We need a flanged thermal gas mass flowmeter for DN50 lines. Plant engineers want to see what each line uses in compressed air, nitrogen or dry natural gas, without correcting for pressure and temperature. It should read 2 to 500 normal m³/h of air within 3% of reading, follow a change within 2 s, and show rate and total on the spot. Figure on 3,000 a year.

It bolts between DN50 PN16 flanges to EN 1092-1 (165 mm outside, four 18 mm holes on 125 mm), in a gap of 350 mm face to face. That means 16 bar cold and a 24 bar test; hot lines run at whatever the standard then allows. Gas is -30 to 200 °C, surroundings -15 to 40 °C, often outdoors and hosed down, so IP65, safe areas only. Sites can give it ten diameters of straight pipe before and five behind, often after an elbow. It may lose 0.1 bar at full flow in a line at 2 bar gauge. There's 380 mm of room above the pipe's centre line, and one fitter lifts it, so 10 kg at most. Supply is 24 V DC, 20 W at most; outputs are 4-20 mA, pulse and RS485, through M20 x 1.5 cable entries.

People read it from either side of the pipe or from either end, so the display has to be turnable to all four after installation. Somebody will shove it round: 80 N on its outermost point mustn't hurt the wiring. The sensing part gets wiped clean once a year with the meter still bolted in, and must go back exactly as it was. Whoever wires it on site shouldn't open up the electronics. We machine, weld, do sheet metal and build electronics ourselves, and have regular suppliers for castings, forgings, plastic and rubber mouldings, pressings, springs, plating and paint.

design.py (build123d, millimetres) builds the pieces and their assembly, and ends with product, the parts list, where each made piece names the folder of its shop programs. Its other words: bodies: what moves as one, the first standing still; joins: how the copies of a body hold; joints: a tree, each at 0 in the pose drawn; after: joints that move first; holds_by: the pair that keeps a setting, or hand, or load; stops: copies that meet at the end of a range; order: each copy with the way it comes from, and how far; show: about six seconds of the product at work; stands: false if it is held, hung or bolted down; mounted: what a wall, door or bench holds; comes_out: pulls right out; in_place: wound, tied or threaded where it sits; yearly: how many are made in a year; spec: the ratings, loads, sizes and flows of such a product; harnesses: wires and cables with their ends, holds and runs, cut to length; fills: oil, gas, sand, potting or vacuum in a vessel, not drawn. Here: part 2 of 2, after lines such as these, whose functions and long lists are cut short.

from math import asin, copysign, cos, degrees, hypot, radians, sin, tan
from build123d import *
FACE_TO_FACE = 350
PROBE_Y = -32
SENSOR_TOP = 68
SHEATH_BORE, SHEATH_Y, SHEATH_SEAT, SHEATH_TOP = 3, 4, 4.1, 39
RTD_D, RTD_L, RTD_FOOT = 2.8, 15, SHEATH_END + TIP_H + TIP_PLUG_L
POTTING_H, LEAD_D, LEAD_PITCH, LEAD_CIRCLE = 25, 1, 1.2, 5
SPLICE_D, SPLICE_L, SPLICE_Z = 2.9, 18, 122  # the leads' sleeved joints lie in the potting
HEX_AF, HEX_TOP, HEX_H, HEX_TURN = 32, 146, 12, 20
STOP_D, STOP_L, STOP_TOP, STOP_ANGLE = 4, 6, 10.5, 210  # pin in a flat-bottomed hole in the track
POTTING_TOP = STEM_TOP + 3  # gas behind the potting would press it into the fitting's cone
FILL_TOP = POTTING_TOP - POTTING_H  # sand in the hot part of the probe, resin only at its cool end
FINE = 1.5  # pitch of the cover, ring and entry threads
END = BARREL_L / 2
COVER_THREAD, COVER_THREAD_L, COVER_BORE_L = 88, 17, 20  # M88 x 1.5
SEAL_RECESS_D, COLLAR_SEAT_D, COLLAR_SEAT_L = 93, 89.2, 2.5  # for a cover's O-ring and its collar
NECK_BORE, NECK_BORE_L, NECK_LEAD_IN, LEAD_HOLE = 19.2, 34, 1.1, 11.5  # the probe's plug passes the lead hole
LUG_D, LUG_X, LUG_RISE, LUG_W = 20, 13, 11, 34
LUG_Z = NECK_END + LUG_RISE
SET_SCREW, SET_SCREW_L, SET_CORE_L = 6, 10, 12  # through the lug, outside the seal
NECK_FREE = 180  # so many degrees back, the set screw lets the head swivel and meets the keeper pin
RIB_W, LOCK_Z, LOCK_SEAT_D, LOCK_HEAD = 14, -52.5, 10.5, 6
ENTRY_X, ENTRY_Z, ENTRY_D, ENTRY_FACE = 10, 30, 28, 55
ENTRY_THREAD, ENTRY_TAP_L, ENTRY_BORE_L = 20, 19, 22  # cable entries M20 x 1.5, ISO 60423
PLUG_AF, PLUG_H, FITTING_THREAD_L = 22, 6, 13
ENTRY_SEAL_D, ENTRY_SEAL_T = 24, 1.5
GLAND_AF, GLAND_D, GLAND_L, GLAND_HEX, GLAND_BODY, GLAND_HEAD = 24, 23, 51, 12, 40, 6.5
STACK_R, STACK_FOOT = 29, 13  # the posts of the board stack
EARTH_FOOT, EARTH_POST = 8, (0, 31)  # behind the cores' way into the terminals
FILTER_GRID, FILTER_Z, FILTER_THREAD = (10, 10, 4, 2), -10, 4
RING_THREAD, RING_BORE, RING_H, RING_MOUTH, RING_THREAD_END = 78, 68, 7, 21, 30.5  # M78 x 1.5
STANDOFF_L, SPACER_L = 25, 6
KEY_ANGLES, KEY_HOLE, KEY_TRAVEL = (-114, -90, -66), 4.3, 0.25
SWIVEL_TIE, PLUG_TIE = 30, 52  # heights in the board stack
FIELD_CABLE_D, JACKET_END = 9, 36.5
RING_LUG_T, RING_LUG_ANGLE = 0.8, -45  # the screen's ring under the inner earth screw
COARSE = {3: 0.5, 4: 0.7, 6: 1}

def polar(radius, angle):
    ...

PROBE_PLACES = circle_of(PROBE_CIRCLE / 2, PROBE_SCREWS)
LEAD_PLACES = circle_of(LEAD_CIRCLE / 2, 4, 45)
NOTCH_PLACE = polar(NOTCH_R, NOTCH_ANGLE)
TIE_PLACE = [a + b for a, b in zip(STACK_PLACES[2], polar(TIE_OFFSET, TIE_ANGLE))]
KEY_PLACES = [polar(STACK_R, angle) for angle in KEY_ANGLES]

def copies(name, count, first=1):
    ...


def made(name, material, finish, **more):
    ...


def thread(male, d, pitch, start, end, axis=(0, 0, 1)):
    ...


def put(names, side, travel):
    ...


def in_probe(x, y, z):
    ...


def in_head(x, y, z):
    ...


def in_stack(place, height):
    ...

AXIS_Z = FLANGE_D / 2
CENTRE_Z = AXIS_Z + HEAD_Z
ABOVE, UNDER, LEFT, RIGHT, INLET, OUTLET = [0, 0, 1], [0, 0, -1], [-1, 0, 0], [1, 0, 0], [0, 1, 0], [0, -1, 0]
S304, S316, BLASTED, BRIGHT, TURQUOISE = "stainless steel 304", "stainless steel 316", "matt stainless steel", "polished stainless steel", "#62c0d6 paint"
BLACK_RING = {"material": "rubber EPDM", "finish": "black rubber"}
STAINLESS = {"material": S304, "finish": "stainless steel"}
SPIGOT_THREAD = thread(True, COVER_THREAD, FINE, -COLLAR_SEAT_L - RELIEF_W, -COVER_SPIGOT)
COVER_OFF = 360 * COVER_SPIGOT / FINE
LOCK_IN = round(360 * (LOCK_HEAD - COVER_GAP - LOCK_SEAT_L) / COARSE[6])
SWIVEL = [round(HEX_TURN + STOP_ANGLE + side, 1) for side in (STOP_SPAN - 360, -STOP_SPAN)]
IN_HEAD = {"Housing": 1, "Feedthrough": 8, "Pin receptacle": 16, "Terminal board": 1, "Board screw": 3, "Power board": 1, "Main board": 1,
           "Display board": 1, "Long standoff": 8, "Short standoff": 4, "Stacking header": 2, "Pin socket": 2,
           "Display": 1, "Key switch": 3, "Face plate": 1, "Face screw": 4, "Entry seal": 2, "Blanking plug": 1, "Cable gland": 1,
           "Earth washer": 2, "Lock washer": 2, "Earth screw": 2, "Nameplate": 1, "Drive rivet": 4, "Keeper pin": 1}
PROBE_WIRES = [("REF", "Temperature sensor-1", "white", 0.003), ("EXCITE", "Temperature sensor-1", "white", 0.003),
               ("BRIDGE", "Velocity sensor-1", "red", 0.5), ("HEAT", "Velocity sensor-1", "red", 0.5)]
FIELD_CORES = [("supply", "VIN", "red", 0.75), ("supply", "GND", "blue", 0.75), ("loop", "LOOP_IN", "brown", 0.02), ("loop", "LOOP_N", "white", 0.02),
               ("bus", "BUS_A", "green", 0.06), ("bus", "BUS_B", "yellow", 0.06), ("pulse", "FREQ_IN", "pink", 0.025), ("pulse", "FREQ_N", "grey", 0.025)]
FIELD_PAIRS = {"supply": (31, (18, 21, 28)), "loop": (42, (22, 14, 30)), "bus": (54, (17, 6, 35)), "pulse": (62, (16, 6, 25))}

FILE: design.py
def probe_harness():
    """Solid leads from the elements up into the potting; from there, fine-stranded tails along the swivel's axis to the main board."""
    ends, runs, wires = {}, [], []
    for pin, ((net, element, colour, amps), (x, y)) in enumerate(zip(PROBE_WIRES, LEAD_PLACES), 1):
        weld, splice, root = f"{net} weld", f"{net} splice", (copysign(LEAD_PITCH / 2, x), copysign(SHEATH_Y, y))
        # welded and spliced before the element goes in; under the splice the lead is bare, so that the potting seals on it
        ends[weld] = {"on": element, "by": "weld", "at": in_probe(*root, RTD_FOOT + RTD_L), "out": ABOVE}
        ends[splice] = {"on": "Potting-1", "by": "splice", "at": in_probe(x, y, SPLICE_Z), "along": ABOVE}
        runs += [{"via": [weld, 106.6, in_probe(*root, SENSOR_TOP), in_probe(x, y, FILL_TOP - 5), splice], "dressed": True},
                 [splice, 17.5, in_probe(x, y, POTTING_TOP), "tails"]]
        wires += [[net, f"{weld}.1", f"{splice}.1", f"AWG26 solid glass-sleeved {colour}", amps],
                  [net, f"{splice}.1", f"plug.{pin}", f"AWG26 PTFE flex {colour}", amps]]
    return {
        "name": "Probe leads", "after": "Temperature sensor-1", "wires": wires,
        # the plug's housing goes on once the tails have passed the hex fitting
        "ends": {"plug": {"board": "Main board-1", "ref": "J3", "after": "Long standoff-7", "fitted_in_place": True}, **ends},
        # heat-stabilised ties, drawn tight with the head in the middle of its swivel
        "holds": {"tails": {"at": in_probe(0, 0, POTTING_TOP + 7), "along": ABOVE},
                  "swivel tie": {"tie": "Long standoff-3", "at": in_stack(TIE_PLACE, SWIVEL_TIE), "along": LEFT, "after": "Long standoff-3"},
                  "plug tie": {"tie": "Long standoff-7", "at": in_stack(TIE_PLACE, PLUG_TIE), "along": LEFT, "after": "Long standoff-7"}},
        # the glass-braid sleeve is loose and free at its lower end: the tails twist inside it
        "runs": [*runs, {"via": ["tails", 95, in_probe(0, 0, HEX_TOP + NECK_BORE_L), in_head(-3, 7, -35), in_stack(NOTCH_PLACE, STACK_FOOT),
                                 "swivel tie", 24, in_stack(NOTCH_PLACE, (SWIVEL_TIE + PLUG_TIE) / 2), "plug tie"], "cover": "sleeve"},
                 ["plug tie", 34, in_head(-61, 9, -27), "plug"]]}


def field_harness():
    """The fitter's cable of four pairs and a screen, drawn only as far as the gland's mouth"""
    gland, drain = ENTRY_FACE + ENTRY_SEAL_T, len(FIELD_CORES) + 1
    cores = [[net, str(k), str(k), colour, amps] for k, (_, net, colour, amps) in enumerate(FIELD_CORES, 1)]
    return {
        "name": "Field cable", "after": "Cable gland-1",
        "ends": {"plant": {"by": "open", "body": "head", "at": in_head(ENTRY_X, gland + GLAND_L, ENTRY_Z), "out": OUTLET},
                 "jacket": {"by": "strip", "body": "head", "at": in_head(ENTRY_X, JACKET_END, ENTRY_Z), "along": OUTLET},
                 "earth": {"on": "Earth screw-2", "by": "ring M4", "at": in_head(EARTH_FOOT, *EARTH_POST), "out": [0, *polar(1, RING_LUG_ANGLE)],
                           "row": RIGHT, "after": "Earth screw-2"},
                 **{pair: {"board": "Terminal board-1", "ref": "J1", "out": ABOVE, "after": "Earth screw-2"} for pair in FIELD_PAIRS}},
        "holds": {"gland": {"by": "Cable gland-1", "at": in_head(ENTRY_X, gland + GLAND_HEX, ENTRY_Z), "along": OUTLET}},
        "runs": [["plant", GLAND_L - GLAND_HEX, "gland", gland + GLAND_HEX - JACKET_END, "jacket"], ["jacket", 38, in_head(6, 17, 18), "earth"],
                 *[{"via": ["jacket", length, in_head(*crown), pair], "cover": "twisted"} for pair, (length, crown) in FIELD_PAIRS.items()]],
        "cables": [{"kind": "4x2x0.5 screened twisted pair cable", "d": FIELD_CABLE_D, "from": "plant", "to": "jacket",
                    "cores": [*cores, ["EARTH", str(drain), str(drain), "green-yellow", 0]]}],
        "wires": [*[[net, f"jacket.{k}", f"{pair}.{k}", f"0.5 mm2 {colour}", amps] for k, (pair, net, colour, amps) in enumerate(FIELD_CORES, 1)],
                  ["EARTH", f"jacket.{drain}", "earth.1", "0.5 mm2 green-yellow"]]}  # the screen's drain wire, sleeved


product = {
    "name": "Flanged thermal gas mass flowmeter DN50 PN16",
    "yearly": 3000,
    "pieces": {
        **made("Flow tube", S304, BLASTED),
        **made("Flange", S304, BLASTED),
        **made("Conditioner", S304, BLASTED),
        **made("Probe boss", S304, BLASTED),
        **made("Sensor head", S316, BRIGHT),
        **made("Heated sheath", S316, "stainless steel", folder="sheath"),
        **made("Reference sheath", S316, "stainless steel", folder="sheath"),
        **made("Sheath tip", S316, "stainless steel"),
        **made("Potting", "cast epoxy", "black plastic"),
        **made("Stem", S304, BRIGHT),
        **made("Hex fitting", S304, "stainless steel"),
        # threads, seal faces and earth pads stay bare
        **made("Housing", "aluminium A380", "white paint", threads=[
            thread(False, COVER_THREAD, FINE, END - COLLAR_SEAT_L, END - COVER_THREAD_L, way) for way in (LEFT, RIGHT)]),
        **made("Front cover", "aluminium A380", TURQUOISE, threads=[SPIGOT_THREAD, thread(False, RING_THREAD, FINE, RING_MOUTH, RING_THREAD_END)]),
        **made("Rear cover", "aluminium A380", TURQUOISE, threads=[SPIGOT_THREAD]),
        **made("Window washer", "PET", "white plastic"),
        **made("Retaining ring", "aluminium 6061-T6", "aluminium", threads=[thread(True, RING_THREAD, FINE, 0, RING_H)]),
        **made("Nameplate", S304, "stainless steel"),
        **made("Face plate", "aluminium 5052-H32", "#3558e6 paint"),
        **made("Terminal board", "FR4", "green plastic"),
        **made("Power board", "FR4", "green plastic"),
        **made("Main board", "FR4", "green plastic"),
        **made("Display board", "FR4", "green plastic"),
        "Probe O-ring": {"bought": "ORING 21x2", "material": "rubber FKM", "finish": "black rubber"},  # a cold grade, for -40 to 225 C
        "Neck O-ring": {"bought": "ORING 16x2", **BLACK_RING},
        "Cover O-ring": {"bought": "ORING 86x2", **BLACK_RING},  # stretched into the groove of its cover
        "Window O-ring": {"bought": "ORING 54x2", **BLACK_RING},
        "Window": {"bought": "toughened sight glass disc 76 x 6, ground edge", "material": "glass", "finish": "clear", "grams": 68},
        # the dowels are pressed into boss holes reamed 0.01 under size
        "Probe dowel": {"bought": "parallel pin 3 m6 x 10, stainless, ISO 2338", "grams": 0.55, **STAINLESS},
        "Wide dowel": {"bought": "parallel pin 4 m6 x 10, stainless, ISO 2338", "grams": 0.97, **STAINLESS},
        "Keeper pin": {"bought": "slotted spring pin 2 x 24, stainless, ISO 8752", "grams": 0.35, **STAINLESS},
        "Stop pin": {"bought": "slotted spring pin 4 x 6, stainless, ISO 8752", "grams": 0.35, **STAINLESS},
        "Entry seal": {"bought": "nylon sealing washer for M20, 20 x 24 x 1.5", "material": "PA6", "finish": "black plastic", "grams": 0.25},
        # screws are class A2-70; the probe screws go in with thread lock for 230 C, which is no piece
        "Probe screw": {"bought": "ISO4762 M4x14", **STAINLESS},
        "Cover lock screw": {"bought": "ISO4762 M6x10", **STAINLESS},
        "Neck set screw": {"bought": "ISO4026 M6x10", **STAINLESS},
        "Board screw": {"bought": "ISO7045 M3x8", **STAINLESS},
        "Face screw": {"bought": "ISO7045 M3x5", **STAINLESS},
        "Earth screw": {"bought": "ISO7045 M4x10", **STAINLESS},
        "Earth washer": {"bought": "ISO7089 M4", **STAINLESS},
        "Lock washer": {"bought": "spring lock washer M4, DIN 7980, square section, 4.1 x 7 x 1.2, stainless", "grams": 0.2, **STAINLESS},
        "Drive rivet": {"bought": "grooved pin 2 x 5, round head, stainless, ISO 8746", "grams": 0.2, **STAINLESS},
        "Long standoff": {"bought": "male-female hexagon standoff M3 x 25 + 6, 5.5 across flats, brass", "material": "brass", "finish": "brass", "grams": 5.6,
                          "threads": [thread(True, 3, 0.5, 0, -6), thread(False, 3, 0.5, STANDOFF_L, STANDOFF_L - 6)]},
        "Short standoff": {"bought": "male-female hexagon standoff M3 x 6 + 6, 5.5 across flats, brass", "material": "brass", "finish": "brass", "grams": 1.4,
                           "threads": [thread(True, 3, 0.5, 0, -6), thread(False, 3, 0.5, SPACER_L, SPACER_L - 4.5)]},
        "Blanking plug": {"bought": "hexagon blanking plug M20 x 1.5, stainless", "material": S304, "finish": BRIGHT, "grams": 50, "threads": [thread(True, ENTRY_THREAD, FINE, 0, -FITTING_THREAD_L)]},
        "Cable gland": {"bought": "flameproof packing gland M20 x 1.5, cable 6 to 10 mm, stainless, IP66", "material": S304, "finish": BRIGHT, "grams": 130,
                        "threads": [thread(True, ENTRY_THREAD, FINE, 0, -FITTING_THREAD_L)]},
        "Feedthrough": {"bought": "screw-in feedthrough filter M4, 1 nF 500 V 5 A", "material": "brass", "finish": "nickel", "grams": 1.2,
                        "threads": [thread(True, FILTER_THREAD, 0.7, 0, -6)]},
        "Pin receptacle": {"bought": "solder-mount pin receptacle for 1 mm pins, open bottom, gold-plated spring contact, 8 A", "material": "brass", "finish": "brass", "grams": 0.07},
        "Velocity sensor": {"bought": "wire-wound ceramic Pt20 sensor element 2.8 x 15, 5 W", "material": "ceramic Al2O3", "finish": "white ceramic", "grams": 0.3},
        "Temperature sensor": {"bought": "wire-wound ceramic Pt1000 sensor element 2.8 x 15", "material": "ceramic Al2O3", "finish": "white ceramic", "grams": 0.3},
        "Display": {"bought": "graphic LCD display module 128 x 64, 42 x 30, SPI, LED backlight, 3.3 V 0.1 W", "material": "glass", "finish": "#8f9a86 plastic", "grams": 11},
        "Stacking header": {"bought": "board-stacking pin header 2x5, 2.54 mm pitch, 25 mm pins", "material": "PBT-GF30", "finish": "black plastic", "grams": 1.2},
        "Pin socket": {"bought": "board-to-board socket 2x5, 2.54 mm pitch", "material": "PBT-GF30", "finish": "black plastic", "grams": 0.4},
        "Key switch": {"bought": "tactile switch 6 x 6 x 9.5, surface mount, 1.6 N", "material": "PA6", "finish": "black plastic", "grams": 0.25},
        "Key button": {"bought": "tactile switch 6 x 6 x 9.5, surface mount, 1.6 N", "material": "acetal (POM)", "finish": "grey plastic", "grams": 0.1},
    },
    "bodies": {
        "meter": [],
        "head": [copy for name, count in IN_HEAD.items() for copy in copies(name, count)],
        "neck lock": ["Neck set screw-1"],
        "front cover": ["Front cover-1", "Cover O-ring-1", "Window-1", "Window O-ring-1", *copies("Window washer", 2), "Retaining ring-1"],
        "rear cover": ["Rear cover-1", "Cover O-ring-2"],
        "front lock": ["Cover lock screw-1"],
        "rear lock": ["Cover lock screw-2"],
        **{f"key {k}": [f"Key button-{k}"] for k in (1, 2, 3)},
    },
    "joins": [
        # a fixture sets the flanges' distance and a mandrel centres the boss on its port; each flange's fillet covers the hub and 4 mm of tube
        # TIG under argon, the conditioner fused flush, sheaths, tips and stem by laser; the beads are not drawn
        *[["Flow tube-1", other, "weld"] for other in ("Flange-1", "Flange-2", "Probe boss-1")],
        ["Conditioner-1", "Flange-1", "weld"],
        *[["Sensor head-1", other, "weld"] for other in ("Heated sheath-1", "Reference sheath-1", "Stem-1")],
        ["Sheath tip-1", "Heated sheath-1", "weld"],
        ["Sheath tip-2", "Reference sheath-1", "weld"],
        ["Hex fitting-1", "Stem-1", "weld"],
        ["Velocity sensor-1", "Heated sheath-1", "glue"],
        ["Temperature sensor-1", "Reference sheath-1", "glue"],
        *[["Potting-1", other, "glue"] for other in ("Stem-1", "Hex fitting-1")],
        *[[part, board, "solder"] for board, first in (("Terminal board-1", 1), ("Power board-1", 9)) for part in copies("Pin receptacle", 8, first)],
        ["Stacking header-1", "Power board-1", "solder"],
        *[[part, "Main board-1", "solder"] for part in ("Pin socket-1", "Stacking header-2")],
        *[[part, "Display board-1", "solder"] for part in ("Pin socket-2", "Display-1", *copies("Key switch", 3))],
        *[[rivet, "Housing-1", "press"] for rivet in copies("Drive rivet", 4)],
        ["Probe dowel-1", "Probe boss-1", "press"],
        ["Wide dowel-1", "Probe boss-1", "press"],
        ["Keeper pin-1", "Housing-1", "press"],
        ["Stop pin-1", "Hex fitting-1", "press"],
    ],
    "joints": [
        # half a turn back, the set screw stays in its track and lets the head swivel as far as the stop pin
        {"name": "swivel", "type": "hinge", "on": "meter", "moves": "head", "at": [0, PROBE_Y, AXIS_Z + HEX_TOP], "axis": ABOVE,
         "range": SWIVEL, "after": {"neck lock": NECK_FREE}, "holds_by": ["Neck set screw-1", "Hex fitting-1"]},
        {"name": "neck lock", "type": "screw", "on": "head", "moves": "neck lock", "at": [LUG_X, PROBE_Y, CENTRE_Z + LUG_Z], "axis": RIGHT,
         "pitch": COARSE[SET_SCREW], "range": [0, NECK_FREE]},
        # a lock screw is backed out against its cover's rim; turned in, it frees the cover
        *[{"name": f"{end} lock", "type": "screw", "on": "head", "moves": f"{end} lock", "at": [way[0] * END, PROBE_Y, CENTRE_Z + LOCK_Z], "axis": way,
           "pitch": COARSE[6], "range": [LOCK_IN, 0]} for end, way in (("front", LEFT), ("rear", RIGHT))],
        *[{"name": f"{end} cover", "type": "screw", "on": "head", "moves": f"{end} cover", "at": [way[0] * END, PROBE_Y, CENTRE_Z], "axis": way,
           "pitch": FINE, "range": [0, COVER_OFF], "comes_out": True, "after": {f"{end} lock": LOCK_IN}} for end, way in (("front", LEFT), ("rear", RIGHT))],
        # the keys are pressed with the front cover off
        *[{"name": f"key {k}", "type": "slide", "on": "head", "moves": f"key {k}", "at": [-END - RING_MOUTH, PROBE_Y - u, CENTRE_Z + v], "axis": RIGHT,
           "range": [0, KEY_TRAVEL]} for k, (u, v) in enumerate(KEY_PLACES, 1)],
    ],
    "stops": [
        *[{"joint": "swivel", "at": end, "between": ["Neck set screw-1", "Stop pin-1"]} for end in SWIVEL],
        {"joint": "neck lock", "at": 0, "between": ["Neck set screw-1", "Hex fitting-1"]},
        {"joint": "neck lock", "at": NECK_FREE, "between": ["Neck set screw-1", "Keeper pin-1"]},
        {"joint": "front cover", "at": 0, "between": ["Front cover-1", "Housing-1"]},
        {"joint": "rear cover", "at": 0, "between": ["Rear cover-1", "Housing-1"]},
        {"joint": "front lock", "at": 0, "between": ["Cover lock screw-1", "Front cover-1"]},
        {"joint": "rear lock", "at": 0, "between": ["Cover lock screw-2", "Rear cover-1"]},
        {"joint": "front lock", "at": LOCK_IN, "between": ["Cover lock screw-1", "Housing-1"]},
        {"joint": "rear lock", "at": LOCK_IN, "between": ["Cover lock screw-2", "Housing-1"]},
    ],
    "harnesses": [probe_harness(), field_harness()],
    "order": [
        {"put": ["Flow tube-1"]},
        put("Probe boss-1", ABOVE, 30),
        {"group": "inlet", "steps": [{"put": ["Flange-1"]}, put("Conditioner-1", OUTLET, 30)]},
        put("@inlet", INLET, 40),
        put("Flange-2", OUTLET, 40),
        put("Probe dowel-1", ABOVE, 20),
        put("Wide dowel-1", ABOVE, 20),
        put("Probe O-ring-1", ABOVE, 20),
        {"group": "heated", "steps": [{"put": ["Heated sheath-1"]}, put("Sheath tip-1", UNDER, 10)]},
        {"group": "reference", "steps": [{"put": ["Reference sheath-1"]}, put("Sheath tip-2", UNDER, 10)]},
        # the elements are pushed home into cement, and tested, while the short head is still open
        {"group": "probe", "steps": [
            {"put": ["Sensor head-1"]}, put("@heated", UNDER, 15), put("@reference", UNDER, 15), put(["Velocity sensor-1", "Temperature sensor-1"], ABOVE, 75),
            put("Stem-1", ABOVE, 20), put("Hex fitting-1", ABOVE, 20), put("Stop pin-1", [*polar(1, HEX_TURN + STOP_ANGLE), 0], 20),
            {"put": ["Potting-1"], "in_place": "poured"}]},
        put("@probe", ABOVE, 80),
        *[{"put": [f"Probe screw-{k}"], "path": [[0, 0, 30], [4 * x, 4 * y, 0]]} for k, (x, y) in enumerate(PROBE_PLACES, 1)],
        put("Neck O-ring-1", ABOVE, 30),
        put("Housing-1", ABOVE, 40),  # the probe's plug is led through the neck first
        put("Neck set screw-1", RIGHT, 60),
        put("Keeper pin-1", OUTLET, 40),
        put(copies("Feedthrough", 8), RIGHT, 80),
        {"group": "terminals", "steps": [{"put": ["Terminal board-1"]}, put(copies("Pin receptacle", 8), LEFT, 10)]},
        put("@terminals", RIGHT, 50),
        put(copies("Board screw", 3), RIGHT, 50),
        {"group": "power", "steps": [{"put": ["Power board-1"]}, put("Stacking header-1", LEFT, 15), put(copies("Pin receptacle", 8, 9), RIGHT, 10)]},
        put("@power", LEFT, 50),
        put(copies("Long standoff", 4), LEFT, 50),
        {"group": "main", "steps": [{"put": ["Main board-1"]}, put("Stacking header-2", LEFT, 15), put("Pin socket-1", RIGHT, 15)]},
        put("@main", LEFT, 40),
        put(copies("Long standoff", 4, 5), LEFT, 40),
        {"group": "display", "steps": [
            {"put": ["Display board-1"]}, *[put([f"Key switch-{k}", f"Key button-{k}"], LEFT, 15) for k in (1, 2, 3)],
            put("Display-1", LEFT, 15), put("Pin socket-2", RIGHT, 15)]},
        put("@display", LEFT, 30),
        put(copies("Short standoff", 4), LEFT, 30),
        put("Face plate-1", LEFT, 20),
        put(copies("Face screw", 4), LEFT, 20),
        # the lock screws go right home here, and are backed out to their places once the covers are on
        put("Cover lock screw-1", LEFT, 30),
        put("Cover lock screw-2", RIGHT, 30),
        # the ring slips on its washer until the glass is solid on the other, which squeezes the O-ring a fifth; its thread lock is no piece
        {"group": "window cover", "steps": [{"put": ["Front cover-1"]}, *[
            put(name, RIGHT, 60) for name in ("Window O-ring-1", "Window washer-1", "Window-1", "Window washer-2", "Retaining ring-1", "Cover O-ring-1")]]},
        put("@window cover", LEFT, 60),
        # the field cable goes in on site: gland, the screen's ring under the inner earth screw, terminals, rear cover
        *[put(name, INLET, 25) for name in ("Entry seal-2", "Cable gland-1")],
        *[put(name, RIGHT, 50) for name in ("Earth washer-2", "Lock washer-2", "Earth screw-2")],
        {"group": "blind cover", "steps": [{"put": ["Rear cover-1"]}, put("Cover O-ring-2", LEFT, 30)]},
        put("@blind cover", RIGHT, 30),
        *[put(name, OUTLET, 25) for name in ("Entry seal-1", "Blanking plug-1", "Nameplate-1", copies("Drive rivet", 4))],
        *[put(name, INLET, 25) for name in ("Earth washer-1", "Lock washer-1", "Earth screw-1")],
    ],
    "show": [
        {"light": True, "seconds": 1},
        {"move": {"neck lock": NECK_FREE}, "seconds": 0.25},
        {"move": {"swivel": 90}, "seconds": 1},
        {"move": {"front lock": LOCK_IN}, "seconds": 0.25},
        {"move": {"front cover": COVER_OFF}, "seconds": 1.25},
        {"move": {"front cover": 0}, "seconds": 1.25},
        {"move": {"front lock": 0}, "seconds": 0.25},
        {"move": {"swivel": 0}, "seconds": 1},
        {"move": {"neck lock": 0}, "seconds": 0.25},
    ],
    "fills": [{"in": "Stem-1", "of": "sand", "litres": 0.012}],  # dry quartz sand round the leads; the potting is poured on it
    "stands": False,
    "mounted": ["Flange-1", "Flange-2"],
    "spec": {
        # watts is the rated most; the meter draws about 7 W at full flow
        # bar is the class PN16, which EN 1092-1 derates for hot gas; range_c is the sensor's
        "size": [178, FACE_TO_FACE, 356], "grams": 9000, "volts": 24, "watts": 18, "ip": 65, "bar": 16, "ambient": 45,
        "range_c": [-40, 220], "celsius": [-20, 45], "meets": ["air", "natural gas"],
        "wetted": ["Flow tube-1", "Flange-1", "Flange-2", "Conditioner-1", "Probe boss-1", "Probe O-ring-1", "Sensor head-1",
                   "Heated sheath-1", "Reference sheath-1", *copies("Sheath tip", 2)],
        "mates": [["Flange-1", "PN16 flange 50", [0, FACE_TO_FACE / 2, AXIS_Z], INLET],
                  ["Flange-2", "PN16 flange 50", [0, -FACE_TO_FACE / 2, AXIS_Z], OUTLET],
                  ["Housing-1", "M20x1.5", [ENTRY_X, PROBE_Y + ENTRY_FACE, CENTRE_Z + ENTRY_Z], INLET],
                  ["Housing-1", "M20x1.5", [ENTRY_X, PROBE_Y - ENTRY_FACE, CENTRE_Z + ENTRY_Z], OUTLET]],
        "flows": [{"of": "air", "bar": 16, "in": [0, FACE_TO_FACE / 2 - 3, AXIS_Z], "out": [0, 3 - FACE_TO_FACE / 2, AXIS_Z]}],
        "loads": [{"in": "Flow tube-1", "bar": 24}],
    },
}
